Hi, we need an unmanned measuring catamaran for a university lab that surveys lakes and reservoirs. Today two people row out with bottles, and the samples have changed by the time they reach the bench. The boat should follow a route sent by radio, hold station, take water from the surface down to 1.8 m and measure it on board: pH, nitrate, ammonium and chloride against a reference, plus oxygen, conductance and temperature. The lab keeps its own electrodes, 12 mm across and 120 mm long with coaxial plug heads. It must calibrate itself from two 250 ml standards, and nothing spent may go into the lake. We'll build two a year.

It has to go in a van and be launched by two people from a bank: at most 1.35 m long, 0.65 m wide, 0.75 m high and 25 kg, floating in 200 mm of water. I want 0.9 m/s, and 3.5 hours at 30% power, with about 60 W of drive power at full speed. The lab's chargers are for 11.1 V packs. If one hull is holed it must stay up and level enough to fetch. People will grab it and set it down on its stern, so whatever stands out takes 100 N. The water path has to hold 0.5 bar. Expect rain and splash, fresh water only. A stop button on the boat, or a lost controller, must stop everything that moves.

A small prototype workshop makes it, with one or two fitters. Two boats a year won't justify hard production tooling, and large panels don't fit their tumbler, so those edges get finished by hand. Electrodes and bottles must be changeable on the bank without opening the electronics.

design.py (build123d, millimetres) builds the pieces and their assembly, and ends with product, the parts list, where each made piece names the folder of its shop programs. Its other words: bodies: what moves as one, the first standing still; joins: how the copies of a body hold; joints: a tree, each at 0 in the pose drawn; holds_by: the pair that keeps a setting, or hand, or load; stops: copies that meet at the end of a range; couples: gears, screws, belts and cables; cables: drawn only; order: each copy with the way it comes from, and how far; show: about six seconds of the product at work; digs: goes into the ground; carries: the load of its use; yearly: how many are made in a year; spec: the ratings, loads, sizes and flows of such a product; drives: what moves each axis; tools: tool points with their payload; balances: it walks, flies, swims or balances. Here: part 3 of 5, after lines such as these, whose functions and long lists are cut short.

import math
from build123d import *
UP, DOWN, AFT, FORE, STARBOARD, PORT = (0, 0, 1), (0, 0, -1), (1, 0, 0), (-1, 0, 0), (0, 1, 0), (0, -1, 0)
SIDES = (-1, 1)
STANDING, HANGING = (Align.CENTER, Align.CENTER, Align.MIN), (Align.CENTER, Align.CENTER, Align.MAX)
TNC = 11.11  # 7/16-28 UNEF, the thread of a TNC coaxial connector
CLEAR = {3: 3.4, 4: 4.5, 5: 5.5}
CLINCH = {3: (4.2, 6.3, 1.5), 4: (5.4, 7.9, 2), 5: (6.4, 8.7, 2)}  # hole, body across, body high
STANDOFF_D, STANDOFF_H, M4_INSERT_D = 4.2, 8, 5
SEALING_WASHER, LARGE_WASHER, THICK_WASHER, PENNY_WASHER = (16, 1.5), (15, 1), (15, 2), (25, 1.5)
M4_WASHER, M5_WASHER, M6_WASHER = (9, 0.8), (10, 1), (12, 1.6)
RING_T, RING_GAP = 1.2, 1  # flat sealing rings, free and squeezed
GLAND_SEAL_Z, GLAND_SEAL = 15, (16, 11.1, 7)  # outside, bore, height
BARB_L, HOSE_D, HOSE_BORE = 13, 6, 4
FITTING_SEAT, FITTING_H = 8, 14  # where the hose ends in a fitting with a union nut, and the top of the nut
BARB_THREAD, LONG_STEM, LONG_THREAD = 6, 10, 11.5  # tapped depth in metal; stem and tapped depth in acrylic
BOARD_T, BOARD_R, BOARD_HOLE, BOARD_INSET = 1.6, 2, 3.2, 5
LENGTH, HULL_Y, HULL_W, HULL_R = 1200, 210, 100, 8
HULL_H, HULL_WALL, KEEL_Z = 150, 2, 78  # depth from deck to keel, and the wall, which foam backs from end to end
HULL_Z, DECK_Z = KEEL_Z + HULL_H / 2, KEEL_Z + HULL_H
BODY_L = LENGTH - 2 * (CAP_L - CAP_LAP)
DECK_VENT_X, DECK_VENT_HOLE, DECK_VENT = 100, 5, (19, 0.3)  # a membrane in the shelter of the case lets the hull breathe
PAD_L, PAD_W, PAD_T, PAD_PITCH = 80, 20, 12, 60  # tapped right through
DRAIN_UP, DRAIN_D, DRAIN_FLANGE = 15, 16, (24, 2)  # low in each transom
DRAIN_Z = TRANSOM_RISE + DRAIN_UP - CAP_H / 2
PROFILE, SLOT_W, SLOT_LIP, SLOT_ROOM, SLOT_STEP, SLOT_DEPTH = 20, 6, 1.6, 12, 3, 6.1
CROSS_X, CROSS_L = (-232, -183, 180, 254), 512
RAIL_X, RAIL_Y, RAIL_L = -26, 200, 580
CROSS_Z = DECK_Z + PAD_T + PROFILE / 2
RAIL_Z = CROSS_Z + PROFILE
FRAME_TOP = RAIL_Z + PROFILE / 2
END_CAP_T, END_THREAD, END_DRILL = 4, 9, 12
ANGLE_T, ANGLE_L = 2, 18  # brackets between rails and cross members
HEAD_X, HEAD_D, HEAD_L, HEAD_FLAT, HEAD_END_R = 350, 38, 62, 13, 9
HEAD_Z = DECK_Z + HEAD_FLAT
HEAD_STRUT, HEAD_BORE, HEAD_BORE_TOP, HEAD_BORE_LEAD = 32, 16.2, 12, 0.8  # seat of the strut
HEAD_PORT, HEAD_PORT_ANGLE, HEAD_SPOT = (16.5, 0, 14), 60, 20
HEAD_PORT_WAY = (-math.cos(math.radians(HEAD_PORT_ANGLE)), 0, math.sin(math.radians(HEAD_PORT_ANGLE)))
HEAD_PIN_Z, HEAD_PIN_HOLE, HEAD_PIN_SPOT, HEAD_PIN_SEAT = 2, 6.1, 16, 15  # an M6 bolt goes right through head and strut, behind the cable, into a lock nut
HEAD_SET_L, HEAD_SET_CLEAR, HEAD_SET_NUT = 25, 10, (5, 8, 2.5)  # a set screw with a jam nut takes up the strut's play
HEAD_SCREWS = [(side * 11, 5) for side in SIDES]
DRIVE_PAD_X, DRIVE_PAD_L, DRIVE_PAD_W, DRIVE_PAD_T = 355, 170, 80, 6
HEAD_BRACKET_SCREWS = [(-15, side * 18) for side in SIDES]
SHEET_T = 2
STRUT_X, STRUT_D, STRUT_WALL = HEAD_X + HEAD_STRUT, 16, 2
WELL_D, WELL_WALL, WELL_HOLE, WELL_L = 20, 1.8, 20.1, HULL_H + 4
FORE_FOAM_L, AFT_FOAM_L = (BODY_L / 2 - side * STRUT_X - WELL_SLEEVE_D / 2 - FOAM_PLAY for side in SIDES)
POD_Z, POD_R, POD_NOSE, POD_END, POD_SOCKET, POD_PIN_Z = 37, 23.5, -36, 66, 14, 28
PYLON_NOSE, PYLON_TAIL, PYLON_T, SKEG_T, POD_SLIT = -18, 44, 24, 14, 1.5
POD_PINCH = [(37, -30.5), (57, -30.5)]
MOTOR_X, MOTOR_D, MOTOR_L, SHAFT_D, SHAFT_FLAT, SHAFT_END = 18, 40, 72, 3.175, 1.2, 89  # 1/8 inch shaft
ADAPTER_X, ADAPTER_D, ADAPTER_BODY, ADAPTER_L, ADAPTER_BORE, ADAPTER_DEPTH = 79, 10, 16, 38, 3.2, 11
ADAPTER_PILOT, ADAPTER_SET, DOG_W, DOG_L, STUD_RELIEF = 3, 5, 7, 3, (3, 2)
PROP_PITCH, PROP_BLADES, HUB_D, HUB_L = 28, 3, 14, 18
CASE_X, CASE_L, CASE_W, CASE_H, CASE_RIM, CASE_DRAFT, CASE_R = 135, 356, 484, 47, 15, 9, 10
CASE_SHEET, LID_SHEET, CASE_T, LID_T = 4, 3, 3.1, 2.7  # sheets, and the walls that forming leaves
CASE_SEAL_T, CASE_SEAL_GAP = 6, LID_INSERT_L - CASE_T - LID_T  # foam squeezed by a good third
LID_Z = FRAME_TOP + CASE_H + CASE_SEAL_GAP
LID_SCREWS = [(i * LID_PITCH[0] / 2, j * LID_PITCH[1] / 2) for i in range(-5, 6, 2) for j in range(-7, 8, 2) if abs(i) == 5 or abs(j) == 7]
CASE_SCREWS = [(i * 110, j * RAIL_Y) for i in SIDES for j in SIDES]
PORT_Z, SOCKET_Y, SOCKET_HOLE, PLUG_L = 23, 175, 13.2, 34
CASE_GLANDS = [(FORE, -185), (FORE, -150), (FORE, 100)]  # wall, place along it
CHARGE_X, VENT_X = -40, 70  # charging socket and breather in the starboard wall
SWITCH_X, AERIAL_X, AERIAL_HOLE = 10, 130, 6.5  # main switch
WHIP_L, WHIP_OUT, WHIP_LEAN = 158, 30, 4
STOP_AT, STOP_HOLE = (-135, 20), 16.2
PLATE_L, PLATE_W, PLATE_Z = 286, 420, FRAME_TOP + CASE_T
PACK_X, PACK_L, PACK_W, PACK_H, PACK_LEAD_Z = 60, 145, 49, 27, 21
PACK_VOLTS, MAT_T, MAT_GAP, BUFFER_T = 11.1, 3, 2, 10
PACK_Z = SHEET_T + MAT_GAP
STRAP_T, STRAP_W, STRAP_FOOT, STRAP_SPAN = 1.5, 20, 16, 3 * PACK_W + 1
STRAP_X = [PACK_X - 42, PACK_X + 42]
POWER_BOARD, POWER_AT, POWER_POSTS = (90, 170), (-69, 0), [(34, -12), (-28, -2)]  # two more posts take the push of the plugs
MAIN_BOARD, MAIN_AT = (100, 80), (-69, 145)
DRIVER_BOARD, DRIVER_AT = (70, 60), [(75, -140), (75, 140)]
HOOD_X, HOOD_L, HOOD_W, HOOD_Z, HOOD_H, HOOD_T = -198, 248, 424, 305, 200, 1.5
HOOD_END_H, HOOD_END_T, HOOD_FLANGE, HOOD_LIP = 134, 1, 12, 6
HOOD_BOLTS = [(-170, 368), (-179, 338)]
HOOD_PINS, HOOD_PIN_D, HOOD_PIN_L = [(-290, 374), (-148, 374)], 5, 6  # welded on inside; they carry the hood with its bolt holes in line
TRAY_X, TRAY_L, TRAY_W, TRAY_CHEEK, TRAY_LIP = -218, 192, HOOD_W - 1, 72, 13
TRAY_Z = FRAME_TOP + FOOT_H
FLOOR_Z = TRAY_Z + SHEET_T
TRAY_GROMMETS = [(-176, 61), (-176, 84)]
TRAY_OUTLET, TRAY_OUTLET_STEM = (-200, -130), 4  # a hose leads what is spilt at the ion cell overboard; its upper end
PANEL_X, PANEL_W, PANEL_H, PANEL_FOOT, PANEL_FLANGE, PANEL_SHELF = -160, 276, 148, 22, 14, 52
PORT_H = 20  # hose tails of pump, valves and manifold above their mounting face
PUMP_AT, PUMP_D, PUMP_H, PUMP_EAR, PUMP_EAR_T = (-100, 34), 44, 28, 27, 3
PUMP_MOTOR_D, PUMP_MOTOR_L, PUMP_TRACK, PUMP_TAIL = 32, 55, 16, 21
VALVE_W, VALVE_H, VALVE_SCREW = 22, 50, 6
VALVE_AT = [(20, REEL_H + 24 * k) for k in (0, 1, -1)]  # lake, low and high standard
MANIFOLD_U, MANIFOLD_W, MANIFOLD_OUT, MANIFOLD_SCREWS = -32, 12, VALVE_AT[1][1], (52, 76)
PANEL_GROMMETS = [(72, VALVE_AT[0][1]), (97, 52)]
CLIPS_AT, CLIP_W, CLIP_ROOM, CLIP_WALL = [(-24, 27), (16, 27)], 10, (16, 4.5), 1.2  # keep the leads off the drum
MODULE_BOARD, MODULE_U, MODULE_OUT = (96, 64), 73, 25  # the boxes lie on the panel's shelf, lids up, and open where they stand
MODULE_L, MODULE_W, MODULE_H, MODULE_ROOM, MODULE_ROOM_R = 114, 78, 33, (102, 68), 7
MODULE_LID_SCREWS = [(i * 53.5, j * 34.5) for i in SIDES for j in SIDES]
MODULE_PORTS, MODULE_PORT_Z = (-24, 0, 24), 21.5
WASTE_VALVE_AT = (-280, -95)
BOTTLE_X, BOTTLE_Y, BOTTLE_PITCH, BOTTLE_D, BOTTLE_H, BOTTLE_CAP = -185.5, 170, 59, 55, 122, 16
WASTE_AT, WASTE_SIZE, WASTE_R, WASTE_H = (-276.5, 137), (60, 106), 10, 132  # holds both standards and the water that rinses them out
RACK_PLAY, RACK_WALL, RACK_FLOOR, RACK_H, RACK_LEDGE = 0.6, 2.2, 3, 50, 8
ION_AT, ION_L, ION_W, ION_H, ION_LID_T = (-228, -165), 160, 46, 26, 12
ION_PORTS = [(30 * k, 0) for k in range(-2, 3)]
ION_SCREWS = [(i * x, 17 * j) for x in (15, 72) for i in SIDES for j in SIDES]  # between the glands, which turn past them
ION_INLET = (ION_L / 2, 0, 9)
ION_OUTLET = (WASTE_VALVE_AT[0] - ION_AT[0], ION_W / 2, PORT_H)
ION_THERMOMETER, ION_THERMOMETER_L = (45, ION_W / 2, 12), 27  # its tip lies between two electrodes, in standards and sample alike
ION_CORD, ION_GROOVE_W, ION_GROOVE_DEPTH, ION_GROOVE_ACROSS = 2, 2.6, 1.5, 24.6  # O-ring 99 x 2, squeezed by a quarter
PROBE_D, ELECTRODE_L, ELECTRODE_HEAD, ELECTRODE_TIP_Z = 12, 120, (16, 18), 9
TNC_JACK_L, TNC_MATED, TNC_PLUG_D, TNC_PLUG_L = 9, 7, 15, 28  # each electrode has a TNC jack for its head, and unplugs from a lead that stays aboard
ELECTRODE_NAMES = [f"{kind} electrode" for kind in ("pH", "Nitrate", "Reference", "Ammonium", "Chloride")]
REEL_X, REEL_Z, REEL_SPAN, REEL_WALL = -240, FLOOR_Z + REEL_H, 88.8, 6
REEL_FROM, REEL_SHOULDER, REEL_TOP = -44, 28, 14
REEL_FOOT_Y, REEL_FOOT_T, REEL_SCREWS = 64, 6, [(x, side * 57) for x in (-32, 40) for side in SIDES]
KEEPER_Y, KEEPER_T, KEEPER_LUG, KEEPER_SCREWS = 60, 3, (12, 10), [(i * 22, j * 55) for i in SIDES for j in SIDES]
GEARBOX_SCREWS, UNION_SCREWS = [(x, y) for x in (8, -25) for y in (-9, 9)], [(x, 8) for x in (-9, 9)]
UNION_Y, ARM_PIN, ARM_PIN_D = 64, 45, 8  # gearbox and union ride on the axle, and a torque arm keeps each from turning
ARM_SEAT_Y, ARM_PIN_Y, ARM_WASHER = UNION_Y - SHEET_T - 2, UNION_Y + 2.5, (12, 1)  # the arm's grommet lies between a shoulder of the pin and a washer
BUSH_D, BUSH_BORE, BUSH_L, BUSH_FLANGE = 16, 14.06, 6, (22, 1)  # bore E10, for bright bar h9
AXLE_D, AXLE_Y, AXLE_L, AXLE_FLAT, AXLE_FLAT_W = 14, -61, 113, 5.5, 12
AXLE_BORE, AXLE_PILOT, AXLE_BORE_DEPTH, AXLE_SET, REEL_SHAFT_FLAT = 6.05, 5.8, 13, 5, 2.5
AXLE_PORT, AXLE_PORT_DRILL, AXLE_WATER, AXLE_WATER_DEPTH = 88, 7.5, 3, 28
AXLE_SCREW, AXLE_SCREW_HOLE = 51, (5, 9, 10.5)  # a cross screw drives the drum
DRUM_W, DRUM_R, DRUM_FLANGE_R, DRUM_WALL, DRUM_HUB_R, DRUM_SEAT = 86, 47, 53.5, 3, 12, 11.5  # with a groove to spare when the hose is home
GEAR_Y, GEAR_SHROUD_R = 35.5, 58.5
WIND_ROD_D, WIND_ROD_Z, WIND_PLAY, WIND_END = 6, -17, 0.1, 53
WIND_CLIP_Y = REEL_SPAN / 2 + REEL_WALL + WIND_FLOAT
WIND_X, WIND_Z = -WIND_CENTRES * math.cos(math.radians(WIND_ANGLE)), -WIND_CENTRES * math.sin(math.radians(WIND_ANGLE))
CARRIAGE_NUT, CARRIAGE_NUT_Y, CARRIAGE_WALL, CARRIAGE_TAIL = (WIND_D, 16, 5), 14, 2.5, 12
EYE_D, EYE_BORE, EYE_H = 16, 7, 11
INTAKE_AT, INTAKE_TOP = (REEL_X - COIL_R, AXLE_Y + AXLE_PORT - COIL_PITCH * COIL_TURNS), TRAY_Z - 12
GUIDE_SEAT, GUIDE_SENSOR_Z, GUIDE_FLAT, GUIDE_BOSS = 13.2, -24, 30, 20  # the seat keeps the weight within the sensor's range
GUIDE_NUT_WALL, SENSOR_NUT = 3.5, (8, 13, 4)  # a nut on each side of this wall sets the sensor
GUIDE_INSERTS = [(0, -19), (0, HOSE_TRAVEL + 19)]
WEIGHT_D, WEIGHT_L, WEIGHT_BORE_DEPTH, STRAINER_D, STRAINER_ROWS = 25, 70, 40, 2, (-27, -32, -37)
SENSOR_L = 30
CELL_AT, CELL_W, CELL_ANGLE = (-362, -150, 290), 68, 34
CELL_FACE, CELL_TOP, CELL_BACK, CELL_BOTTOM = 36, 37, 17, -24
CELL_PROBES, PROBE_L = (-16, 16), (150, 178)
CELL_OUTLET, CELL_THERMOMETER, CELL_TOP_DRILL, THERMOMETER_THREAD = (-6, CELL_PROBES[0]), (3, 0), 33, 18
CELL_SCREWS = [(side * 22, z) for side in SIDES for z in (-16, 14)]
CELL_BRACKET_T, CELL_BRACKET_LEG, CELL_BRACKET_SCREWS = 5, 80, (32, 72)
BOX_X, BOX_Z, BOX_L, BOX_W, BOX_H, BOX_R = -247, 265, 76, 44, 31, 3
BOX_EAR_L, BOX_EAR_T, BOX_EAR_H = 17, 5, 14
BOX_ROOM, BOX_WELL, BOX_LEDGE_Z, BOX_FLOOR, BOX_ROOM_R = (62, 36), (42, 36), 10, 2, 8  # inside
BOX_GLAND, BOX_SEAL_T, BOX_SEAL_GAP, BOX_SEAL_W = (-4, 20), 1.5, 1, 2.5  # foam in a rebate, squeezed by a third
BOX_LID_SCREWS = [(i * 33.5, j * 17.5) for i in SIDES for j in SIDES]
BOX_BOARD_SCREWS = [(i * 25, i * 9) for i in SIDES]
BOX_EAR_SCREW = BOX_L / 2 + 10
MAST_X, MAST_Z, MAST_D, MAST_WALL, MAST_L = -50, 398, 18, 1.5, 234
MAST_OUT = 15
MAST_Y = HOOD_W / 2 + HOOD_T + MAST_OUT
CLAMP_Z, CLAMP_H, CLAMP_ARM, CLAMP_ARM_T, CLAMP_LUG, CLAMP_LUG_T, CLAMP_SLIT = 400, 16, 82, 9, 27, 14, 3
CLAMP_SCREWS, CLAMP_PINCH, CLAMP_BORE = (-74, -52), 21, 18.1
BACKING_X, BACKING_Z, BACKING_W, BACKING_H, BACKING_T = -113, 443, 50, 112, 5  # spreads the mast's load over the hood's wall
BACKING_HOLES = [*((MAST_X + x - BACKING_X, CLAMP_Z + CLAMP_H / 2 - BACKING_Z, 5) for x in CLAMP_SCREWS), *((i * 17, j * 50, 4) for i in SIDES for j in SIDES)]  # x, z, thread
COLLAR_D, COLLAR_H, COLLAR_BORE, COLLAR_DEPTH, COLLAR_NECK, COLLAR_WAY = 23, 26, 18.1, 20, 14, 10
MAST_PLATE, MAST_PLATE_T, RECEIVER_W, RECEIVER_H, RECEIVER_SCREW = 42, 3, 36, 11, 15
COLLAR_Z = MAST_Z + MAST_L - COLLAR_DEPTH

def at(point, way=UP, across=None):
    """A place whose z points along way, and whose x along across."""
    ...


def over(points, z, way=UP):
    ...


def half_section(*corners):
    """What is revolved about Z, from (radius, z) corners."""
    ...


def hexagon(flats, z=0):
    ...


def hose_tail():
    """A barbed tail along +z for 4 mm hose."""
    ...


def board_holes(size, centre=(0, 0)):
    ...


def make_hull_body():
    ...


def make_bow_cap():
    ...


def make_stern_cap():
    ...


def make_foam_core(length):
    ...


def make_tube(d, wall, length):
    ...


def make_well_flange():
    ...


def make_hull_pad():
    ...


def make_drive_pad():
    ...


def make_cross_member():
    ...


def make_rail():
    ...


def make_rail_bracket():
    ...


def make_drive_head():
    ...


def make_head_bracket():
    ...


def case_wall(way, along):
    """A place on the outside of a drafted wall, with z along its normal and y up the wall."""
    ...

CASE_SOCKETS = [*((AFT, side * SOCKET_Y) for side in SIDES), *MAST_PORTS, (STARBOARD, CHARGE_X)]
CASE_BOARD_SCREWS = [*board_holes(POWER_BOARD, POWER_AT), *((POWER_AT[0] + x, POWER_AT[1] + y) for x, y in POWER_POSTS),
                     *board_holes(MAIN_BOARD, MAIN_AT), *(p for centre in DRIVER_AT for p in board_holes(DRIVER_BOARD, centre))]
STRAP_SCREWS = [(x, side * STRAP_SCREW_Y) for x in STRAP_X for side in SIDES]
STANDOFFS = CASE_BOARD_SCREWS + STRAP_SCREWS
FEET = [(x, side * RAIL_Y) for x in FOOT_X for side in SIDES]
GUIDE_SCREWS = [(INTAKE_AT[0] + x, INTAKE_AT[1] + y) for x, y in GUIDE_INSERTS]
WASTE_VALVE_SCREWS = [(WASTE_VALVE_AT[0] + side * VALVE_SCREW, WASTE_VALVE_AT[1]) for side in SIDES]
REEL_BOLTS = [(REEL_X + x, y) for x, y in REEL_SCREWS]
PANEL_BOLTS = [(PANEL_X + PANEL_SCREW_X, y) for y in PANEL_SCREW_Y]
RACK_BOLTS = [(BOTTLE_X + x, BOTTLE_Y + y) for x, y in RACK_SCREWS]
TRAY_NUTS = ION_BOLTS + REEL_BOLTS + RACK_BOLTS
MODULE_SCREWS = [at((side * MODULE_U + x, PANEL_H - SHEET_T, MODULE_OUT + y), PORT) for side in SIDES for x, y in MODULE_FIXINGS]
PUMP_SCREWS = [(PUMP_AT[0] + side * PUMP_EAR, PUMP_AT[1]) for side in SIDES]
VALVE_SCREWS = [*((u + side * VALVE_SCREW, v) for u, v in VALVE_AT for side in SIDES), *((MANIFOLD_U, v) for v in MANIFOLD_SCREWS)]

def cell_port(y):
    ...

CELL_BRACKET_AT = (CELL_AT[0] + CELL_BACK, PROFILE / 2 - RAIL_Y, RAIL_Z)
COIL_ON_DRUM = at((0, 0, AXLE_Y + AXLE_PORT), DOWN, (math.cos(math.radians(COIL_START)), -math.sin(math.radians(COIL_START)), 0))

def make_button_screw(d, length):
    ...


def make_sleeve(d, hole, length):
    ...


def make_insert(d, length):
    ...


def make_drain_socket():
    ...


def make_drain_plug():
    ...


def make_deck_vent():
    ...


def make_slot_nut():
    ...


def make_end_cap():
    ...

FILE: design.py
def make_cable_clip():
    with BuildPart() as clip:
        Box(CLIP_W, CLIP_ROOM[0] + 2 * CLIP_WALL, CLIP_ROOM[1] + 2 * CLIP_WALL, align=STANDING)
        fillet(clip.edges().filter_by(Axis.X).group_by(Axis.Z)[-1], 2)
        with Locations((0, 0, CLIP_WALL)):
            Box(CLIP_W, *CLIP_ROOM, align=STANDING, mode=Mode.SUBTRACT)
    return clip.part


def make_barb(thread, thread_l, flats=8):
    with BuildPart() as barb:
        Cylinder(thread / 2, thread_l, align=HANGING)
        extrude(hexagon(flats), 4)
        Hole(1.25)
        with Locations((0, 0, 4)):
            add(hose_tail())
    return barb.part


def make_hose_fitting():
    with BuildPart() as fitting:
        revolve(half_section((0, -4.5), (2.5, -4.5), (2.5, 0), (3.5, 0), (3.5, FITTING_SEAT), (2, FITTING_SEAT), (2, FITTING_H - 3), (2.3, FITTING_H - 3), (1.8, FITTING_H), (0, FITTING_H)), Axis.Z)
        extrude(hexagon(8), 4)
        Hole(1.25)
    return fitting.part


def make_hose_nut():
    """Its cone pinches the hose on the bead of the fitting."""
    with BuildPart() as nut:
        extrude(hexagon(9, 4.5), FITTING_H - 6.5)
        with Locations((0, 0, FITTING_H - 2)):
            Cone(4.4, 3.9, 2, align=STANDING)
        revolve(half_section((0, 0), (3.5, 0), (3.5, FITTING_SEAT + 1), (HOSE_D / 2, FITTING_H - 3), (HOSE_D / 2, FITTING_H), (0, FITTING_H)), Axis.Z, mode=Mode.SUBTRACT)
    return nut.part


def make_elbow_barb():
    with BuildPart() as elbow:
        Cylinder(2.5, LONG_STEM, align=HANGING)
        Box(8, 8, 12, align=STANDING)
        with Locations((0, 0, 8)):
            Cylinder(1.25, LONG_STEM + 9, align=HANGING, mode=Mode.SUBTRACT)
        with Locations(at((4, 0, 7), AFT)):
            Cylinder(1.25, 4, align=HANGING, mode=Mode.SUBTRACT)
            add(hose_tail())
    return elbow.part


def make_bush():
    flange, t = BUSH_FLANGE
    with BuildPart() as bush:
        revolve(half_section((BUSH_BORE / 2, t - BUSH_L), (BUSH_D / 2 - 0.45, t - BUSH_L), (BUSH_D / 2, t - BUSH_L + 0.8), (BUSH_D / 2, 0), (flange / 2, 0), (flange / 2, t), (BUSH_BORE / 2 + 0.3, t), (BUSH_BORE / 2, t - 0.3)), Axis.Z)
    return bush.part


# Bought units

def make_drive_motor():
    with BuildPart() as motor:
        Cylinder(MOTOR_D / 2, MOTOR_L, align=STANDING)
        fillet(motor.edges().group_by(Axis.Z)[-1], 10)
        chamfer(motor.edges().group_by(Axis.Z)[0], 1)
        Cylinder(7, MOTOR_L + 3, align=STANDING)  # lip seal
        with Locations((0, 0, 8)):
            Cylinder(SHAFT_D / 2 + 0.04, MOTOR_L, align=STANDING, mode=Mode.SUBTRACT)
    return motor.part


def make_drive_motor_shaft():
    with BuildPart() as shaft:
        revolve(half_section((0, 8.1), (SHAFT_D / 2, 8.1), (SHAFT_D / 2, SHAFT_END - 0.3), (SHAFT_D / 2 - 0.3, SHAFT_END), (0, SHAFT_END)), Axis.Z)
        with Locations((SHAFT_FLAT, 0, SHAFT_END)):
            Box(4, 4, 11, align=(Align.MIN, Align.CENTER, Align.MAX), mode=Mode.SUBTRACT)
    return shaft.part


def make_reel_gearbox():
    with BuildPart() as gearbox:
        with BuildSketch():
            with Locations((-8.5, 0)):
                RectangleRounded(46, 32, 3)
        extrude(amount=-25)
        Cylinder(5, 0.8, align=STANDING)
        Hole(3.05)
        with Locations(GEARBOX_SCREWS):
            Cylinder(1.5, 5, align=HANGING, mode=Mode.SUBTRACT)
    return gearbox.part


REEL_MOTOR_D, REEL_MOTOR_LEAD = 24.4, (-70, 0, -12.5)


def make_reel_motor():
    with BuildPart() as motor:
        with Locations(at((-31.5, 0, REEL_MOTOR_LEAD[2]), FORE)):
            Cylinder(REEL_MOTOR_D / 2, 45, align=STANDING)  # with the sealed cap of its encoder
        fillet(motor.faces().sort_by(Axis.X)[0].edges(), 2)
    return motor.part


def make_reel_motor_shaft():
    with BuildPart() as shaft:
        revolve(half_section((0, -25), (3, -25), (3, 13.6), (2.6, 14), (0, 14)), Axis.Z)
        with Locations((REEL_SHAFT_FLAT, 0, 14)):
            Box(4, 8, 11, align=(Align.MIN, Align.CENTER, Align.MAX), mode=Mode.SUBTRACT)
    return shaft.part


UNION_PORT = (15, 0, PANEL_GROMMETS[0][0] - UNION_Y)


def make_union_body():
    with BuildPart() as body:
        with BuildSketch():
            RectangleRounded(2 * UNION_PORT[0], 28, 4)
        extrude(amount=14)
        Cylinder(4.05, 11, align=STANDING, mode=Mode.SUBTRACT)
        with Locations(UNION_SCREWS):
            Cylinder(1.5, 6, align=STANDING, mode=Mode.SUBTRACT)
        with Locations(at(UNION_PORT, AFT)):
            Cylinder(1.25, UNION_PORT[0], align=HANGING, mode=Mode.SUBTRACT)
            add(hose_tail())
    return body.part


def make_union_stem():
    with BuildPart() as stem:
        Cylinder(2.5, 4.5, align=HANGING)
        extrude(hexagon(10), 4)
        Cylinder(4, UNION_Y + 6 - AXLE_Y - AXLE_L, align=STANDING)
        Hole(1.25)
    return stem.part


def make_sensor():
    with BuildPart() as sensor:
        Cylinder(4, SENSOR_L, align=STANDING)
        chamfer(sensor.edges().filter_by(GeomType.CIRCLE), 0.6)
    return sensor.part


def make_pump_body():
    with BuildPart() as body:
        with BuildSketch():
            SlotCenterToCenter(2 * PUMP_EAR, 10)
        extrude(amount=PUMP_EAR_T)
        Cylinder(PUMP_D / 2, PUMP_H - 2, align=STANDING)
        with Locations((0, PUMP_TAIL / 2, 0)):
            Box(PUMP_D - 2, PUMP_TAIL, PUMP_H - 2, align=STANDING)
        Cylinder(PUMP_MOTOR_D / 2, PUMP_MOTOR_L + SHEET_T, align=HANGING)
        with Locations((0, 0, PORT_H - 6)):
            Cylinder(PUMP_TRACK + 3, PUMP_H, align=STANDING, mode=Mode.SUBTRACT)
        Cylinder(2.05, PUMP_H, align=STANDING, mode=Mode.SUBTRACT)
        with GridLocations(2 * PUMP_EAR, 0, 2, 1):
            Hole(CLEAR[3] / 2)
        with Locations([at((side * PUMP_TRACK, PUMP_TAIL, PORT_H), STARBOARD) for side in SIDES]):
            Cylinder(3, PUMP_TAIL, align=HANGING, mode=Mode.SUBTRACT)
    return body.part


def make_pump_tube():
    with BuildPart() as tube:
        with BuildLine(Plane.XY.offset(PORT_H)):
            Line((-PUMP_TRACK, PUMP_TAIL), (-PUMP_TRACK, 0))
            ThreePointArc((-PUMP_TRACK, 0), (0, -PUMP_TRACK), (PUMP_TRACK, 0))
            Line((PUMP_TRACK, 0), (PUMP_TRACK, PUMP_TAIL))
        with BuildSketch(Plane((-PUMP_TRACK, PUMP_TAIL, PORT_H), z_dir=PORT)):
            Circle(2.98)
            Circle(1.5, mode=Mode.SUBTRACT)
        sweep()
        with Locations([at((side * PUMP_TRACK, PUMP_TAIL, PORT_H), STARBOARD) for side in SIDES]):
            add(hose_tail())
    return tube.part


def make_pump_rotor():
    with BuildPart() as rotor:
        with Locations((0, 0, 0.1)):
            Cylinder(2, PUMP_H - 3, align=STANDING)
        with Locations((0, 0, PORT_H - 5.8)):
            Cylinder(PUMP_TRACK - 3.2, 2, align=STANDING)
            with PolarLocations(PUMP_TRACK - 7.5, 3):
                Cylinder(4.4, 10, align=STANDING)
    return rotor.part


def make_pump_cover():
    with BuildPart() as cover:
        with BuildSketch(Plane.XY.offset(PUMP_H - 2)):
            Circle(PUMP_D / 2)
            with Locations((0, PUMP_TAIL / 2)):
                Rectangle(PUMP_D - 2, PUMP_TAIL)
        extrude(amount=2)
    return cover.part


def make_valve(ways=(FORE, AFT)):
    with BuildPart() as valve:
        with BuildSketch():
            RectangleRounded(VALVE_W, VALVE_W, 2)
        extrude(amount=PORT_H + 7)
        Cylinder(VALVE_W / 2 - 1, VALVE_H, align=STANDING)  # coil
        fillet(valve.edges().group_by(Axis.Z)[-1], 2)
        with GridLocations(2 * VALVE_SCREW, 0, 2, 1):
            Cylinder(1.5, 6, align=STANDING, mode=Mode.SUBTRACT)
        for x, y, _ in ways:
            with Locations(at((x * VALVE_W / 2, y * VALVE_W / 2, PORT_H), (x, y, 0))):
                Cylinder(1.25, VALVE_W / 2 - 2, align=HANGING, mode=Mode.SUBTRACT)
                add(hose_tail())
    return valve.part

def make_manifold():
    low, high = VALVE_AT[-1][1] - 8, MANIFOLD_OUT + 8
    with BuildPart() as manifold:
        with Locations((0, (low + high) / 2, 0)):
            Box(MANIFOLD_W, high - low, PORT_H + 6, align=STANDING)
        with Locations(at((0, low, PORT_H), STARBOARD)):
            Cylinder(2, high - low - 4, align=STANDING, mode=Mode.SUBTRACT)
            Cylinder(2, 4, align=STANDING)  # welded plug
        with Locations([(0, v) for v in MANIFOLD_SCREWS]):
            Cylinder(1.5, 6, align=STANDING, mode=Mode.SUBTRACT)
        for v, side in (*((v, 1) for _, v in VALVE_AT), (MANIFOLD_OUT, -1)):
            with Locations(at((side * MANIFOLD_W / 2, v, PORT_H), (side, 0, 0))):
                Cylinder(1.25, MANIFOLD_W / 2, align=HANGING, mode=Mode.SUBTRACT)
                add(hose_tail())
    return manifold.part


def make_bottle():
    r, top = BOTTLE_D / 2, BOTTLE_H + BOTTLE_CAP
    with BuildPart() as bottle:
        revolve(half_section((0, 0), (r - 3, 0), (r, 3), (r, BOTTLE_H - 10), (16, BOTTLE_H), (18, BOTTLE_H), (18, top), (0, top)), Axis.Z)
        revolve(half_section((0, 1.2), (r - 3.5, 1.2), (r - 1.2, 3.5), (r - 1.2, BOTTLE_H - 10.6), (14.5, BOTTLE_H - 0.4), (14.5, top - 2), (2, top - 2), (2, 5), (0, 5)), Axis.Z, mode=Mode.SUBTRACT)
        with Locations((0, 0, top)):  # dip tube with its tail, and the vent
            Cylinder(1.25, top - 3, align=HANGING, mode=Mode.SUBTRACT)
            add(hose_tail())
            with Locations((10, 0)):
                Hole(0.6, 3)
    return bottle.part


def make_waste_bottle():
    top = WASTE_H + BOTTLE_CAP
    with BuildPart() as bottle:
        with BuildSketch():
            RectangleRounded(*WASTE_SIZE, WASTE_R)
        extrude(amount=WASTE_H)
        fillet(bottle.edges().group_by(Axis.Z)[-1], 8)
        chamfer(bottle.edges().group_by(Axis.Z)[0], 2)
        Cylinder(18, top, align=STANDING)
        with BuildSketch(Plane.XY.offset(1.2)):
            RectangleRounded(*(side - 3 for side in WASTE_SIZE), WASTE_R - 1.5)
        extrude(amount=WASTE_H - 6, mode=Mode.SUBTRACT)
        with Locations((0, 0, top - 2)):
            Cylinder(14.5, 2 * BOTTLE_CAP, align=HANGING, mode=Mode.SUBTRACT)
        with Locations((0, 0, top)):  # hose tail, and the vent
            Hole(1.25, 3)
            add(hose_tail())
            with Locations((10, 0)):
                Hole(0.6, 3)
    return bottle.part


def make_probe(length):
    with BuildPart() as probe:
        revolve(half_section((0, 0), (PROBE_D / 2 - 2, 0), (PROBE_D / 2, 2), (PROBE_D / 2, length - 44), (8, length - 42), (8, length - 18), (4.5, length - 14), (3, length), (0, length)), Axis.Z)
    return probe.part


def make_electrode():
    (head, high), shoulder = ELECTRODE_HEAD, ELECTRODE_L - TNC_JACK_L
    with BuildPart() as electrode:
        revolve(half_section((0, 0), (PROBE_D / 2 - 2, 0), (PROBE_D / 2, 2), (PROBE_D / 2, shoulder - high - 2), (head / 2, shoulder - high), (head / 2, shoulder), (0, shoulder)), Axis.Z)
        with Locations((0, 0, shoulder)):
            Cylinder(TNC / 2, TNC_JACK_L, align=STANDING)
        chamfer(electrode.edges().group_by(Axis.Z)[-1], 0.6)
    return electrode.part


def make_electrode_plug():
    with BuildPart() as plug:
        revolve(half_section((TNC / 2, 0), (TNC_PLUG_D / 2, 0), (TNC_PLUG_D / 2, 13), (5, 14), (5, 18), (3.2, 19), (2.5, TNC_PLUG_L), (0, TNC_PLUG_L), (0, TNC_MATED), (TNC / 2, TNC_MATED)), Axis.Z)
    return plug.part


def make_thermometer(length):
    with BuildPart() as probe:
        revolve(half_section((0, -length), (2, -length), (2, -16), (4, -16), (4, 14), (2, 16), (0, 16)), Axis.Z)
        extrude(hexagon(12), 5)
    return probe.part


def make_meter_board():
    with BuildPart() as board:
        with BuildSketch():
            RectangleRounded(BOX_ROOM[0] - 3, BOX_ROOM[1] - 6, 3)
        extrude(amount=BOARD_T)
        with Locations(BOX_BOARD_SCREWS):
            Hole(BOARD_HOLE / 2)
        Box(20, 24, 7, align=STANDING)  # shielding can
    return board.part


def make_battery():
    with BuildPart() as pack:
        Box(PACK_L, PACK_W, PACK_H, align=STANDING)
        fillet(pack.edges().filter_by(Axis.X), 3)
    return pack.part


def make_receiver():
    with BuildPart() as head:
        with BuildSketch():
            RectangleRounded(RECEIVER_W + 2, RECEIVER_W + 2, 5)
        extrude(amount=RECEIVER_H, taper=8)
        fillet(head.faces().sort_by(Axis.Z)[-1].edges(), 2)
        with GridLocations(2 * RECEIVER_SCREW, 0, 2, 1):
            Cylinder(1.5, 6, align=STANDING, mode=Mode.SUBTRACT)
    return head.part


def make_aerial_socket():
    with BuildPart() as socket:
        extrude(hexagon(9, -CASE_T), -3)
        with Locations((0, 0, -CASE_T - 8)):
            Cylinder(3.175, 8 + CASE_T + 10, align=STANDING)
    return socket.part


def make_aerial():
    draft = math.radians(CASE_DRAFT)
    with BuildPart() as aerial:
        revolve(half_section((3.175, 3.5), (5, 3.5), (5, WHIP_OUT), (0, WHIP_OUT), (0, 9), (3.175, 9)), Axis.Z)
        with Locations(at((0, 0, WHIP_OUT), (0, math.cos(draft), -math.sin(draft)))):
            Sphere(6.5)
            Cone(6, 5, 0.55 * WHIP_L, align=STANDING)
            Cone(4.6, 3, WHIP_L, align=STANDING)
    return aerial.part


def make_panel_socket():
    with BuildPart() as socket:
        revolve(half_section((0, -12), (6.5, -12), (6.5, 0), (9.5, 0), (9.5, 2.5), (6.5, 2.5), (6.5, 11), (4.5, 11), (4.5, 3), (0, 3)), Axis.Z)
    return socket.part


def make_cable_plug():
    with BuildPart() as plug:
        revolve(half_section((0, 3), (4.4, 3), (4.4, 11), (6.5, 11), (6.5, 3.5), (9.4, 3.5), (9.4, 15), (8, 16), (8, PLUG_L - 8), (4.5, PLUG_L), (0, PLUG_L)), Axis.Z)
    return plug.part


def make_socket_cap():
    with BuildPart() as cap:
        revolve(half_section((0, 11), (6.5, 11), (6.5, 3.5), (9, 3.5), (9, 13), (8, 14), (0, 14)), Axis.Z)
    return cap.part


def make_switch_body():
    with BuildPart() as body:
        Box(29, 19, 20, align=HANGING)
        Cylinder(6, 12, align=STANDING)
        with Locations((0, 0, 3)):
            Cylinder(4.37, 12, align=STANDING, mode=Mode.SUBTRACT)
        with Locations([(x, side * 5.25, -20) for x in (-9.5, 0) for side in SIDES]):
            Box(0.8, 6.3, 8, align=HANGING)
    return body.part


def make_switch_lever():
    with BuildPart() as lever:
        with Locations(Location((0, 0, 7.8), (0, -13, 0))):
            Sphere(4.32)
            Cone(2, 3, 18.7, align=STANDING)
            with Locations((0, 0, 18.7)):
                Sphere(3.05)
    return lever.part


def make_stop_body():
    with BuildPart() as body:
        revolve(half_section((0, -28), (7.5, -28), (7.5, -9.5), (8, -9.5), (8, 0), (10, 0), (10, 4), (9, 5), (6.7, 5), (6.7, 0), (0, 0)), Axis.Z)
        with Locations((0, 0, -28)):
            with GridLocations(8, 7, 2, 2):
                Box(2.8, 0.5, 6, align=HANGING)
    return body.part


def make_stop_head():
    with BuildPart() as head:
        with Locations((0, 0, 13)):
            Cylinder(15, 14, align=STANDING)
        fillet(head.edges().group_by(Axis.Z)[-1], 7)
        fillet(head.edges().group_by(Axis.Z)[0], 1.5)
        with Locations((0, 0, 4)):
            Cylinder(6.6, 10, align=STANDING)
    return head.part


# Where the copies stand

def on(places, *spots):
    """Each spot on each of the places; a spot is a location, or a point with z up."""
    return [place * (spot if isinstance(spot, Location) else Pos(*spot)) for place in places for spot in spots]


def in_slot(point, way):
    return at(Vector(point) - Vector(way) * SLOT_LIP, way, AFT)


def profile_ends(places, length):
    return on(places, *(at((side * length / 2, 0, 0), (side, 0, 0), STARBOARD) for side in SIDES))


HULLS = [Pos(0, side * HULL_Y, HULL_Z) for side in SIDES]
DRAINS = on(HULLS, at((LENGTH / 2, 0, DRAIN_Z), AFT, UP))
PADS = [Pos(x, side * HULL_Y, DECK_Z) for x in CROSS_X for side in SIDES]
MEMBERS = [at((x, 0, CROSS_Z), UP, STARBOARD) for x in CROSS_X]
RAILS = [Pos(RAIL_X, side * RAIL_Y, RAIL_Z) for side in SIDES]
BRACKETS = [at((x, side * (RAIL_Y - PROFILE / 2), RAIL_Z - PROFILE / 2), UP, (-side, 0, 0)) for x in CROSS_X for side in SIDES]
BLACK_ENDS = profile_ends(MEMBERS[::3], CROSS_L) + profile_ends(RAILS, RAIL_L)
BRIGHT_ENDS = profile_ends(MEMBERS[1:3], CROSS_L)
HEADS = [Pos(HEAD_X, side * HULL_Y, HEAD_Z) for side in SIDES]
HEAD_BRACKETS = on(HEADS, (0, 0, DRIVE_PAD_T - HEAD_FLAT))
HEAD_PIN_ENDS = on(HEADS, at((HEAD_STRUT, HEAD_PIN_SEAT, HEAD_PIN_Z), STARBOARD, AFT))
PODS = [Pos(STRUT_X, side * HULL_Y, POD_Z) for side in SIDES]
POD_PINS = on(PODS, at((PYLON_NOSE + 1, 0, POD_PIN_Z), FORE))
MOTORS = on(PODS, at((MOTOR_X, 0, 0), AFT, UP))
ADAPTERS = on(MOTORS, (0, 0, ADAPTER_X))
PROPELLERS = on(ADAPTERS, (0, 0, ADAPTER_BODY - DOG_L))

CASE, LID, PLATE = Pos(CASE_X, 0, FRAME_TOP), Pos(CASE_X, 0, LID_Z), Pos(CASE_X, 0, PLATE_Z)
GLANDS = [CASE * case_wall(*gland) for gland in CASE_GLANDS]
PANEL_SOCKETS = [CASE * case_wall(*socket) for socket in CASE_SOCKETS]
SOCKETS, MAST_SOCKETS, CHARGER, VENT = PANEL_SOCKETS[:2], PANEL_SOCKETS[2:4], PANEL_SOCKETS[4], CASE * case_wall(STARBOARD, VENT_X)
SWITCH, AERIAL, STOP = CASE * case_wall(STARBOARD, SWITCH_X), CASE * case_wall(STARBOARD, AERIAL_X), LID * Pos(*STOP_AT, LID_T)
BEHIND_WALL, RING, ON_RING = at((0, 0, -CASE_T), DOWN, AFT), Pos(0, 0, (RING_GAP - RING_T) / 2), Pos(0, 0, RING_GAP)
UNDER_RING = Pos(0, 0, -RING_GAP)  # what goes in from inside is sealed by a ring between its shoulder and the wall, where no thread leads past; a second ring beds its nut
PACKS = on([PLATE], *((PACK_X, k * PACK_W, PACK_Z) for k in (-1, 0, 1)))
POWER, MAIN, *DRIVERS = on([PLATE], *over([POWER_AT, MAIN_AT, *DRIVER_AT], STANDOFF_H))

PANEL = at((PANEL_X, 0, FLOOR_Z), AFT, STARBOARD)
PUMP, MANIFOLD, *VALVES = on([PANEL], *over([PUMP_AT, (MANIFOLD_U, 0), *VALVE_AT], SHEET_T))
MODULES = on([PANEL], *(at((side * MODULE_U, PANEL_H, MODULE_OUT), STARBOARD, FORE) for side in SIDES))
MODULE_GLANDS = on(MODULES, *(at((x, -MODULE_W / 2, MODULE_PORT_Z), PORT, UP) for x in MODULE_PORTS))
ION_MODULE, SAMPLER = on(MODULES, (0, 0, BOX_LEDGE_Z))
WASTE_VALVE, ION_CELL = Pos(*WASTE_VALVE_AT, FLOOR_Z), Pos(*ION_AT, FLOOR_Z)
OUTLET_NUT = at((*TRAY_OUTLET, TRAY_Z), DOWN, AFT)
OUTLET_BARB = OUTLET_NUT * Pos(0, 0, CLINCH[5][2])
ION_TOP = ION_H + ION_LID_T
ION_ELBOW, ION_BARB, ION_PROBE = on([ION_CELL], at(ION_INLET, AFT, UP), at(ION_OUTLET, STARBOARD, AFT), at(ION_THERMOMETER, STARBOARD, AFT))
ELECTRODES = on([ION_CELL], *over(ION_PORTS, ELECTRODE_TIP_Z))
ELECTRODE_PLUGS = on(ELECTRODES, (0, 0, ELECTRODE_L - TNC_MATED))
BOTTLES, WASTE = [Pos(BOTTLE_X + side * BOTTLE_PITCH / 2, BOTTLE_Y, FLOOR_Z + RACK_FLOOR) for side in SIDES], Pos(*WASTE_AT, FLOOR_Z + RACK_FLOOR)
GUIDE, WEIGHT = Pos(*INTAKE_AT, TRAY_Z), Pos(*INTAKE_AT, INTAKE_TOP)
AXLE, DRUM, MOTOR_AXLE = (at((REEL_X, y, REEL_Z), STARBOARD, UP) for y in (AXLE_Y, 0, -UNION_Y))
REEL, GEARBOX, UNION = Pos(REEL_X, 0, REEL_Z), at((REEL_X, -UNION_Y, REEL_Z), STARBOARD, DOWN), at((REEL_X, UNION_Y, REEL_Z), STARBOARD, AFT)
ARMS = [at((REEL_X, side * UNION_Y, REEL_Z), (0, -side, 0), DOWN) for side in SIDES]
ARM_PINS = on([REEL], *(at((0, side * ARM_PIN_Y, -ARM_PIN), (0, side, 0)) for side in SIDES))
AXLE_BARB = AXLE * at((AXLE_FLAT, 0, AXLE_PORT), AFT, UP)
COIL = DRUM * COIL_ON_DRUM
LEAD_SCREW, WIND_ROD = on([REEL], at((WIND_X, 0, WIND_Z), STARBOARD, (-WIND_X, 0, -WIND_Z)), at((WIND_X, 0, WIND_Z + WIND_ROD_Z), STARBOARD, UP))
CARRIAGE, MESH_END = REEL * Pos(WIND_X, INTAKE_AT[1], WIND_Z), WEIGHT * at((0, 0, -WEIGHT_L), DOWN)
EYE = (*INTAKE_AT, REEL_Z + WIND_Z + WIND_ROD_Z - EYE_H / 2)
LIMIT = GUIDE * at((GUIDE_SEAT, 0, GUIDE_SENSOR_Z), AFT, STARBOARD)
HOOD_BOLT_PLACES = [at((x, side * HOOD_W / 2, z), (0, side, 0)) for side in SIDES for x, z in HOOD_BOLTS]
CLAMP, COLLAR, BACKING = Pos(MAST_X, MAST_Y, CLAMP_Z), Pos(MAST_X, MAST_Y, COLLAR_Z), Pos(BACKING_X, (HOOD_W - BACKING_T) / 2, BACKING_Z)

CELL, CELL_BRACKET = Pos(*CELL_AT), Pos(*CELL_BRACKET_AT)
CELL_INLET, CELL_BARB, THERMOMETER = on([CELL], at((0, CELL_W / 2, 0), STARBOARD, AFT), at((*CELL_OUTLET, CELL_TOP), UP, PORT), (*CELL_THERMOMETER, CELL_TOP))
CELL_GLANDS = on([CELL], *(cell_port(y) for y in CELL_PROBES))
PROBES = on(CELL_GLANDS, (0, 0, -CELL_FACE - 4))
BOX = Pos(BOX_X, -RAIL_Y - PROFILE / 2 - BOX_W / 2, BOX_Z)
BOX_GLANDS = on([BOX], *(at((side * BOX_L / 2, *BOX_GLAND), (side, 0, 0), UP) for side in SIDES))

PLACES = {
    "Hull body": HULLS,
    "Fore foam core": on(HULLS, (-BODY_L / 2, 0, 0)),
    "Aft foam core": on(HULLS, (BODY_L / 2 - AFT_FOAM_L, 0, 0)),
    "Strut well": on(HULLS, (STRUT_X, 0, -HULL_H / 2)),
    "Well flange": on(HULLS, (STRUT_X, 0, -HULL_H / 2)),
    "Bow cap": on(HULLS, at((-BODY_L / 2, 0, 0), UP, FORE)),
    "Stern cap": on(HULLS, (BODY_L / 2, 0, 0)),
    "Drain socket": DRAINS,
    "Drain plug": on(DRAINS, (0, 0, DRAIN_FLANGE[1])),
    "Deck vent": on(HULLS, (DECK_VENT_X, 0, HULL_H / 2)),
    "Hull pad": PADS,
    "Drive pad": on(HULLS, (DRIVE_PAD_X, 0, HULL_H / 2)),
    "Drive pad insert": on(HEAD_BRACKETS, *HEAD_BRACKET_SCREWS),
    "Cross member": MEMBERS,
    "Rail": RAILS,
    "Rail bracket": BRACKETS,
    "Pad washer": on(BRACKETS, (0, PROFILE / 2 - PAD_PITCH, 0)),
    "Pad screw": on(BRACKETS, (0, PROFILE / 2, ANGLE_T), (0, PROFILE / 2 - PAD_PITCH, THICK_WASHER[1])),
    "Rail washer": on(BRACKETS, at((0, ANGLE_T, PROFILE / 2), STARBOARD)),
    "Rail screw": on(BRACKETS, at((0, ANGLE_T + M5_WASHER[1], PROFILE / 2), STARBOARD)),
    "Slot nut": [*(in_slot((x, side * (RAIL_Y - PROFILE / 2), RAIL_Z), (0, -side, 0)) for x in CROSS_X for side in SIDES),
                 *(in_slot((x, y, FRAME_TOP), UP) for x, y in [*FEET, *((CASE_X + x, y) for x, y in CASE_SCREWS)]),
                 *(in_slot(Vector(CELL_BRACKET_AT) + (x, 0, 0), STARBOARD) for x in CELL_BRACKET_SCREWS),
                 *(in_slot((BOX_X + side * BOX_EAR_SCREW, -RAIL_Y - PROFILE / 2, RAIL_Z), PORT) for side in SIDES)],
    "Black end cap": BLACK_ENDS,
    "Bright end cap": BRIGHT_ENDS,
    "End screw": on(BLACK_ENDS + BRIGHT_ENDS, (0, 0, END_CAP_T)),

    "Drive head": HEADS,
    "Head bracket": HEAD_BRACKETS,
    "Head screw": on(HEADS, *(at((-SHEET_T, y, z), FORE) for y, z in HEAD_SCREWS)),
    "Head bracket screw": on(HEAD_BRACKETS, *over(HEAD_BRACKET_SCREWS, SHEET_T)),
    "Head gland": on(HEADS, at(HEAD_PORT, HEAD_PORT_WAY, STARBOARD)),
    "Head pin screw": on(HEADS, at((HEAD_STRUT, -HEAD_PIN_SEAT, HEAD_PIN_Z), PORT)),
    "Head pin washer": HEAD_PIN_ENDS,
    "Head pin nut": on(HEAD_PIN_ENDS, (0, 0, M6_WASHER[1])),
    "Head set screw": on(HEADS, at((HEAD_STRUT + STRUT_D / 2 + HEAD_SET_L, 0, 0), AFT)),
    "Head set nut": on(HEADS, at((HEAD_L, 0, 0), AFT, STARBOARD)),
    "Strut": on(PODS, (0, 0, POD_SOCKET)),
    "Motor pod": PODS,
    "Propeller nozzle": PODS,
    "Pod insert": POD_PINS,
    "Pod pin screw": POD_PINS,
    "Pod pinch screw": on(PODS, *(at((x, -SKEG_T / 2, z), PORT) for x, z in POD_PINCH)),
    "Pod pinch nut": on(PODS, *(at((x, SKEG_T / 2, z), STARBOARD, AFT) for x, z in POD_PINCH)),
    "Drive motor": MOTORS,
    "Drive motor shaft": MOTORS,
    "Propeller adapter": ADAPTERS,
    "Adapter set screw": on(ADAPTERS, at((SHAFT_FLAT + 4, 0, ADAPTER_SET), AFT)),
    "Left propeller": PROPELLERS[:1],
    "Right propeller": PROPELLERS[1:],
    "Propeller nut": on(PROPELLERS, (0, 0, HUB_L)),

    "Case": [CASE],
    "Case gasket": on([CASE], (0, 0, CASE_H + (CASE_SEAL_GAP - CASE_SEAL_T) / 2)),
    "Lid": [LID],
    "Lid screw": on([LID], *over(LID_SCREWS, LID_T)),
    "Lid insert": on([CASE], *over(LID_SCREWS, CASE_H - CASE_T, DOWN)),
    "Equipment plate": [PLATE],
    "Plate standoff": on([PLATE], *STANDOFFS),
    "Floor ring": on([PLATE], *over(CASE_SCREWS, SHEET_T / 2)),
    "Sealing washer": on([PLATE], *over(CASE_SCREWS, SHEET_T)),
    "Case screw": on([PLATE], *over(CASE_SCREWS, SHEET_T + SEALING_WASHER[1])),
    "Battery mat": on([PLATE], (PACK_X, 0, SHEET_T + (MAT_GAP - MAT_T) / 2)),
    "Battery buffer": on([PLATE], *((PACK_X + side * (PACK_L + BUFFER_T) / 2, 0, SHEET_T) for side in SIDES)),
    "Battery": PACKS,
    "Battery strap": on([PLATE], *((x, 0, STANDOFF_H) for x in STRAP_X)),
    "Strap screw": on([PLATE], *over(STRAP_SCREWS, STANDOFF_H + STRAP_T)),
    "Power board": [POWER],
    "Main board": [MAIN],
    "Driver board": DRIVERS,
    "Case board screw": on([PLATE], *over(CASE_BOARD_SCREWS, STANDOFF_H + BOARD_T)),
    "Gland ring": on([*GLANDS, VENT, SWITCH, SWITCH * BEHIND_WALL], RING),
    "Case gland": on(GLANDS, ON_RING),
    "Breather": on([VENT], ON_RING),
    "Gland locknut": on([*GLANDS, VENT], BEHIND_WALL),
    "Socket ring": on(PANEL_SOCKETS, RING),
    "Motor socket": on(SOCKETS, ON_RING),
    "Motor socket nut": on(SOCKETS, BEHIND_WALL),
    "Motor plug": on(SOCKETS, ON_RING),
    "Mast socket": on(MAST_SOCKETS, ON_RING),
    "Mast plug": on(MAST_SOCKETS, ON_RING),
    "Charging socket": on([CHARGER], ON_RING),
    "Charging cap": on([CHARGER], ON_RING),
    "Socket nut": on([*MAST_SOCKETS, CHARGER], BEHIND_WALL),
    "Main switch": on([SWITCH * UNDER_RING], (0, 0, -CASE_T)),
    "Main switch lever": on([SWITCH * UNDER_RING], (0, 0, -CASE_T)),
    "Main switch nut": on([SWITCH], ON_RING),
    "Aerial socket": on([AERIAL], UNDER_RING),
    "Aerial ring": on([AERIAL, AERIAL * BEHIND_WALL], RING),
    "Aerial socket nut": on([AERIAL], ON_RING),
    "Aerial": [AERIAL * Rot(0, 0, -WHIP_LEAN)],
    "Stop button ring": on([STOP], RING),
    "Stop button": on([STOP], ON_RING),
    "Stop button head": on([STOP], ON_RING),
    "Stop button nut": on([STOP], at((0, 0, -LID_T), DOWN, AFT)),

    "Wet tray": [Pos(TRAY_X, 0, TRAY_Z)],
    "Tray nut": over(TRAY_NUTS, TRAY_Z, DOWN),
    "Hood bolt nut": on(HOOD_BOLT_PLACES, at((0, 0, (TRAY_W - HOOD_W) / 2 - SHEET_T), DOWN)),
    "Tray outlet nut": [OUTLET_NUT],
    "Tray outlet": [OUTLET_BARB],
    "Tray grommet": over(TRAY_GROMMETS, FLOOR_Z),
    "Tray foot": over(FEET, FRAME_TOP),
    "Foot screw": over(FEET, FLOOR_Z),
    "Pump panel": [PANEL],
    "Pump nut": on([PANEL], *over(PUMP_SCREWS, 0, DOWN)),
    "Panel grommet": on([PANEL], *over(PANEL_GROMMETS, SHEET_T)),
    "Cable clip": on([PANEL], *over(CLIPS_AT, 0, DOWN)),
    "Panel nut": over(PANEL_BOLTS, FLOOR_Z + SHEET_T),
    "Panel screw": over(PANEL_BOLTS, TRAY_Z, DOWN),
    "Pump": [PUMP],
    "Pump tube": [PUMP],
    "Pump rotor": [PUMP],
    "Pump cover": [PUMP],
    "Pump screw": on([PANEL], *over(PUMP_SCREWS, SHEET_T + PUMP_EAR_T)),
    "Selector valve": VALVES,
    "Manifold": [MANIFOLD],
    "Valve screw": on([PANEL], *over(VALVE_SCREWS, 0, DOWN)),
    "Waste valve": [WASTE_VALVE],
    "Waste valve screw": over(WASTE_VALVE_SCREWS, TRAY_Z, DOWN),
    "Ion board": [ION_MODULE],
    "Sampler board": [SAMPLER],
    "Module screw": on([ION_MODULE, SAMPLER], *over(board_holes(MODULE_BOARD), BOARD_T)),
    "Module box": MODULES,
    "Module box screw": on([PANEL], *MODULE_SCREWS),
    "Module gland": MODULE_GLANDS,
    "Module gasket": on(MODULES, (0, 0, MODULE_H - (BOX_SEAL_GAP + BOX_SEAL_T) / 2)),
    "Module lid": on(MODULES, (0, 0, MODULE_H)),
    "Module lid screw": on(MODULES, *over(MODULE_LID_SCREWS, MODULE_H + SHEET_T)),
    "Ion cell": [ION_CELL],
    "Ion cell seal": on([ION_CELL], (0, 0, ION_H - ION_GROOVE_DEPTH / 2)),
    "Ion cell lid": on([ION_CELL], (0, 0, ION_H)),
    "Ion cell washer": on([ION_CELL], *over(ION_SCREWS, ION_TOP)),
    "Ion cell screw": on([ION_CELL], *over(ION_SCREWS, ION_TOP + M4_WASHER[1])),
    "Ion cell inlet": [ION_ELBOW],
    "Ion cell outlet": [ION_BARB],
    "Ion thermometer": [ION_PROBE],
    "Electrode gland": on([ION_CELL], *over(ION_PORTS, ION_TOP)),
    "Electrode seal": on([ION_CELL], *over(ION_PORTS, ION_TOP + GLAND_SEAL_Z)),
    **{name: [place] for name, place in zip(ELECTRODE_NAMES, ELECTRODES)},
    "Electrode plug": ELECTRODE_PLUGS,
    "Bottle rack": [Pos(BOTTLE_X, BOTTLE_Y, FLOOR_Z)],
    "Rack screw": over(RACK_BOLTS, FLOOR_Z + RACK_FLOOR),
    "Bottle": BOTTLES,
    "Waste bottle": [WASTE],

    "Reel frame": [REEL],
    "Reel frame screw": over(REEL_BOLTS, FLOOR_Z + REEL_FOOT_T),
    "Reel bush": on([REEL], *(at((0, side * REEL_SPAN / 2, 0), (0, -side, 0)) for side in SIDES)),
    "Reel keeper": [REEL],
    "Keeper insert": on([REEL], *over(KEEPER_SCREWS, REEL_TOP)),
    "Keeper screw": on([REEL], *over(KEEPER_SCREWS, REEL_TOP + KEEPER_T)),
    "Torque arm": ARMS,
    "Arm grommet": on(ARMS, (ARM_PIN, 0, SHEET_T)),
    "Pin insert": ARM_PINS,
    "Pin washer": ARM_PINS,
    "Pin screw": on(ARM_PINS, (0, 0, ARM_WASHER[1])),
    "Arm screw": on(ARMS[:1], *over(GEARBOX_SCREWS, SHEET_T)) + on(ARMS[1:], *over(GEARBOX_SCREWS[:2], SHEET_T)),
    "Reel gearbox": [GEARBOX],
    "Reel motor": [GEARBOX],
    "Reel motor shaft": [MOTOR_AXLE],
    "Reel axle": [AXLE],
    "Axle set screw": on([AXLE], at((REEL_SHAFT_FLAT + 5, 0, AXLE_SET), AFT)),
    "Axle barb": [AXLE_BARB],
    "Hose nut": [AXLE_BARB, WEIGHT],
    "Reel drum": [DRUM],
    "Drum screw": on([AXLE], at((DRUM_SEAT, 0, AXLE_SCREW), AFT)),
    "Intake hose": [COIL],
    "Union": [UNION],
    "Union stem": on([AXLE], (0, 0, AXLE_L)),
    "Lead screw": [LEAD_SCREW],
    "Lead screw clip": on([LEAD_SCREW], (0, 0, WIND_CLIP_Y)),
    "Wind pinion": on([LEAD_SCREW], (0, 0, GEAR_Y)),
    "Wind rod": [WIND_ROD],
    "Wind rod clip": on([WIND_ROD], *(at((0, 0, side * WIND_CLIP_Y), (0, 0, side), AFT) for side in SIDES)),
    "Wind carriage": [CARRIAGE],
    "Carriage nut": on([CARRIAGE], at((0, CARRIAGE_NUT_Y, 0), STARBOARD, UP)),
    "Limit sensor": [LIMIT],
    "Sensor nut": on([LIMIT], *((0, 0, GUIDE_FLAT - GUIDE_SEAT - back) for back in (0, GUIDE_NUT_WALL + SENSOR_NUT[2]))),
    "Hose guide": [GUIDE],

    "Guide insert": on([GUIDE], *GUIDE_INSERTS),
    "Guide screw": over(GUIDE_SCREWS, FLOOR_Z),
    "Intake weight": [WEIGHT],
    "Intake barb": [WEIGHT],
    "Intake mesh": on([WEIGHT], (0, 0, -WEIGHT_L)),
    "Mesh washer": [MESH_END],
    "Mesh screw": on([MESH_END], (0, 0, PENNY_WASHER[1])),

    "Hood": [Pos(HOOD_X, 0, HOOD_Z)],
    "Hood end": [at((HOOD_X + side * (HOOD_L / 2 - HOOD_FLANGE), 0, HOOD_Z + HOOD_H - HOOD_T), (side, 0, 0), (0, side, 0)) for side in SIDES],
    "Hood pin": [at((x, side * HOOD_W / 2, z), (0, -side, 0)) for side in SIDES for x, z in HOOD_PINS],
    "Hood washer": on(HOOD_BOLT_PLACES, (0, 0, HOOD_T)),
    "Hood bolt": on(HOOD_BOLT_PLACES, (0, 0, HOOD_T + LARGE_WASHER[1])),
    "Mast backing": [BACKING],
    "Backing screw": on([BACKING], *(at((x, BACKING_T / 2 + HOOD_T, z), STARBOARD) for x, z, d in BACKING_HOLES if d == 4)),
    "Mast clamp": [CLAMP],
    "Clamp screw": on([CLAMP], *(at((x, CLAMP_ARM_T - MAST_OUT, CLAMP_H / 2), STARBOARD) for x in CLAMP_SCREWS)),
    "Clamp pinch screw": on([CLAMP], at((CLAMP_PINCH, CLAMP_LUG_T / 2, CLAMP_H / 2), STARBOARD)),
    "Clamp pinch nut": on([CLAMP], at((CLAMP_PINCH, -CLAMP_LUG_T / 2, CLAMP_H / 2), PORT, UP)),
    "Mast": [Pos(MAST_X, MAST_Y, MAST_Z)],
    "Mast collar": [COLLAR],
    "Mast plate": on([COLLAR], (0, 0, COLLAR_H)),
    "Receiver": on([COLLAR], (0, 0, COLLAR_H + MAST_PLATE_T)),
    "Receiver screw": on([COLLAR], *(at((side * RECEIVER_SCREW, 0, COLLAR_H), DOWN) for side in SIDES)),

    "Meter cell": [CELL],
    "Cell bracket": [CELL_BRACKET],
    "Cell screw": on([CELL], *(at((CELL_BACK + CELL_BRACKET_T, y, z), AFT) for y, z in CELL_SCREWS)),
    "Cell bracket screw": on([CELL_BRACKET], *(at((x, CELL_BRACKET_T, 0), STARBOARD) for x in CELL_BRACKET_SCREWS)),
    "Probe gland": CELL_GLANDS,
    "Probe seal": on(CELL_GLANDS, (0, 0, GLAND_SEAL_Z)),
    "Oxygen probe": PROBES[:1],
    "Conductance probe": PROBES[1:],
    "Thermometer": [THERMOMETER],
    "Meter cell inlet": [CELL_INLET],
    "Meter cell outlet": [CELL_BARB],
    "Meter box": [BOX],
    "Meter box screw": on([BOX], *(at((side * BOX_EAR_SCREW, BOX_W / 2 - BOX_EAR_T, RAIL_Z - BOX_Z), PORT) for side in SIDES)),
    "Twin gland": BOX_GLANDS[:1],
    "Meter box gland": BOX_GLANDS[1:],
    "Meter board": on([BOX], (0, 0, BOX_LEDGE_Z)),
    "Meter board screw": on([BOX], *over(BOX_BOARD_SCREWS, BOX_LEDGE_Z + BOARD_T)),
    "Meter box gasket": on([BOX], (0, 0, BOX_H - (BOX_SEAL_GAP + BOX_SEAL_T) / 2)),
    "Meter box lid": on([BOX], (0, 0, BOX_H)),
    "Meter lid screw": on([BOX], *over(BOX_LID_SCREWS, BOX_H + SHEET_T)),
}


def copies(name, piece):
    return [place * piece for place in PLACES[name]]


if __name__ == "__main__":
    assembly = Compound(children=[
        *copies("Hull body", make_hull_body()),  # Hull body
        *copies("Fore foam core", make_foam_core(FORE_FOAM_L)),  # Fore foam core
        *copies("Aft foam core", make_foam_core(AFT_FOAM_L)),  # Aft foam core
        *copies("Strut well", make_tube(WELL_D, WELL_WALL, WELL_L)),  # Strut well
        *copies("Well flange", make_well_flange()),  # Well flange
        *copies("Bow cap", make_bow_cap()),  # Bow cap
        *copies("Stern cap", make_stern_cap()),  # Stern cap
        *copies("Drain socket", make_drain_socket()),  # Drain socket
        *copies("Drain plug", make_drain_plug()),  # Drain plug
        *copies("Deck vent", make_deck_vent()),  # Deck vent
        *copies("Hull pad", make_hull_pad()),  # Hull pad
        *copies("Drive pad", make_drive_pad()),  # Drive pad
        *copies("Drive pad insert", make_insert(4, 6)),  # Drive pad insert
        *copies("Cross member", make_cross_member()),  # Cross member
        *copies("Rail", make_rail()),  # Rail
        *copies("Rail bracket", make_rail_bracket()),  # Rail bracket
        *copies("Pad washer", make_sleeve(THICK_WASHER[0], 5.3, THICK_WASHER[1])),  # Pad washer
        *copies("Pad screw", make_button_screw(5, 30)),  # Pad screw
        *copies("Rail washer", make_sleeve(M5_WASHER[0], 5.3, M5_WASHER[1])),  # Rail washer
        *copies("Rail screw", make_button_screw(5, 8)),  # Rail screw
        *copies("Slot nut", make_slot_nut()),  # Slot nut
        *copies("Black end cap", make_end_cap()),  # Black end cap
        *copies("Bright end cap", make_end_cap()),  # Bright end cap
        *copies("End screw", make_button_screw(5, 10)),  # End screw
        *copies("Drive head", make_drive_head()),  # Drive head
        *copies("Head bracket", make_head_bracket()),  # Head bracket
        *copies("Head screw", make_button_screw(4, 10)),  # Head screw
        *copies("Head bracket screw", make_button_screw(4, 6)),  # Head bracket screw
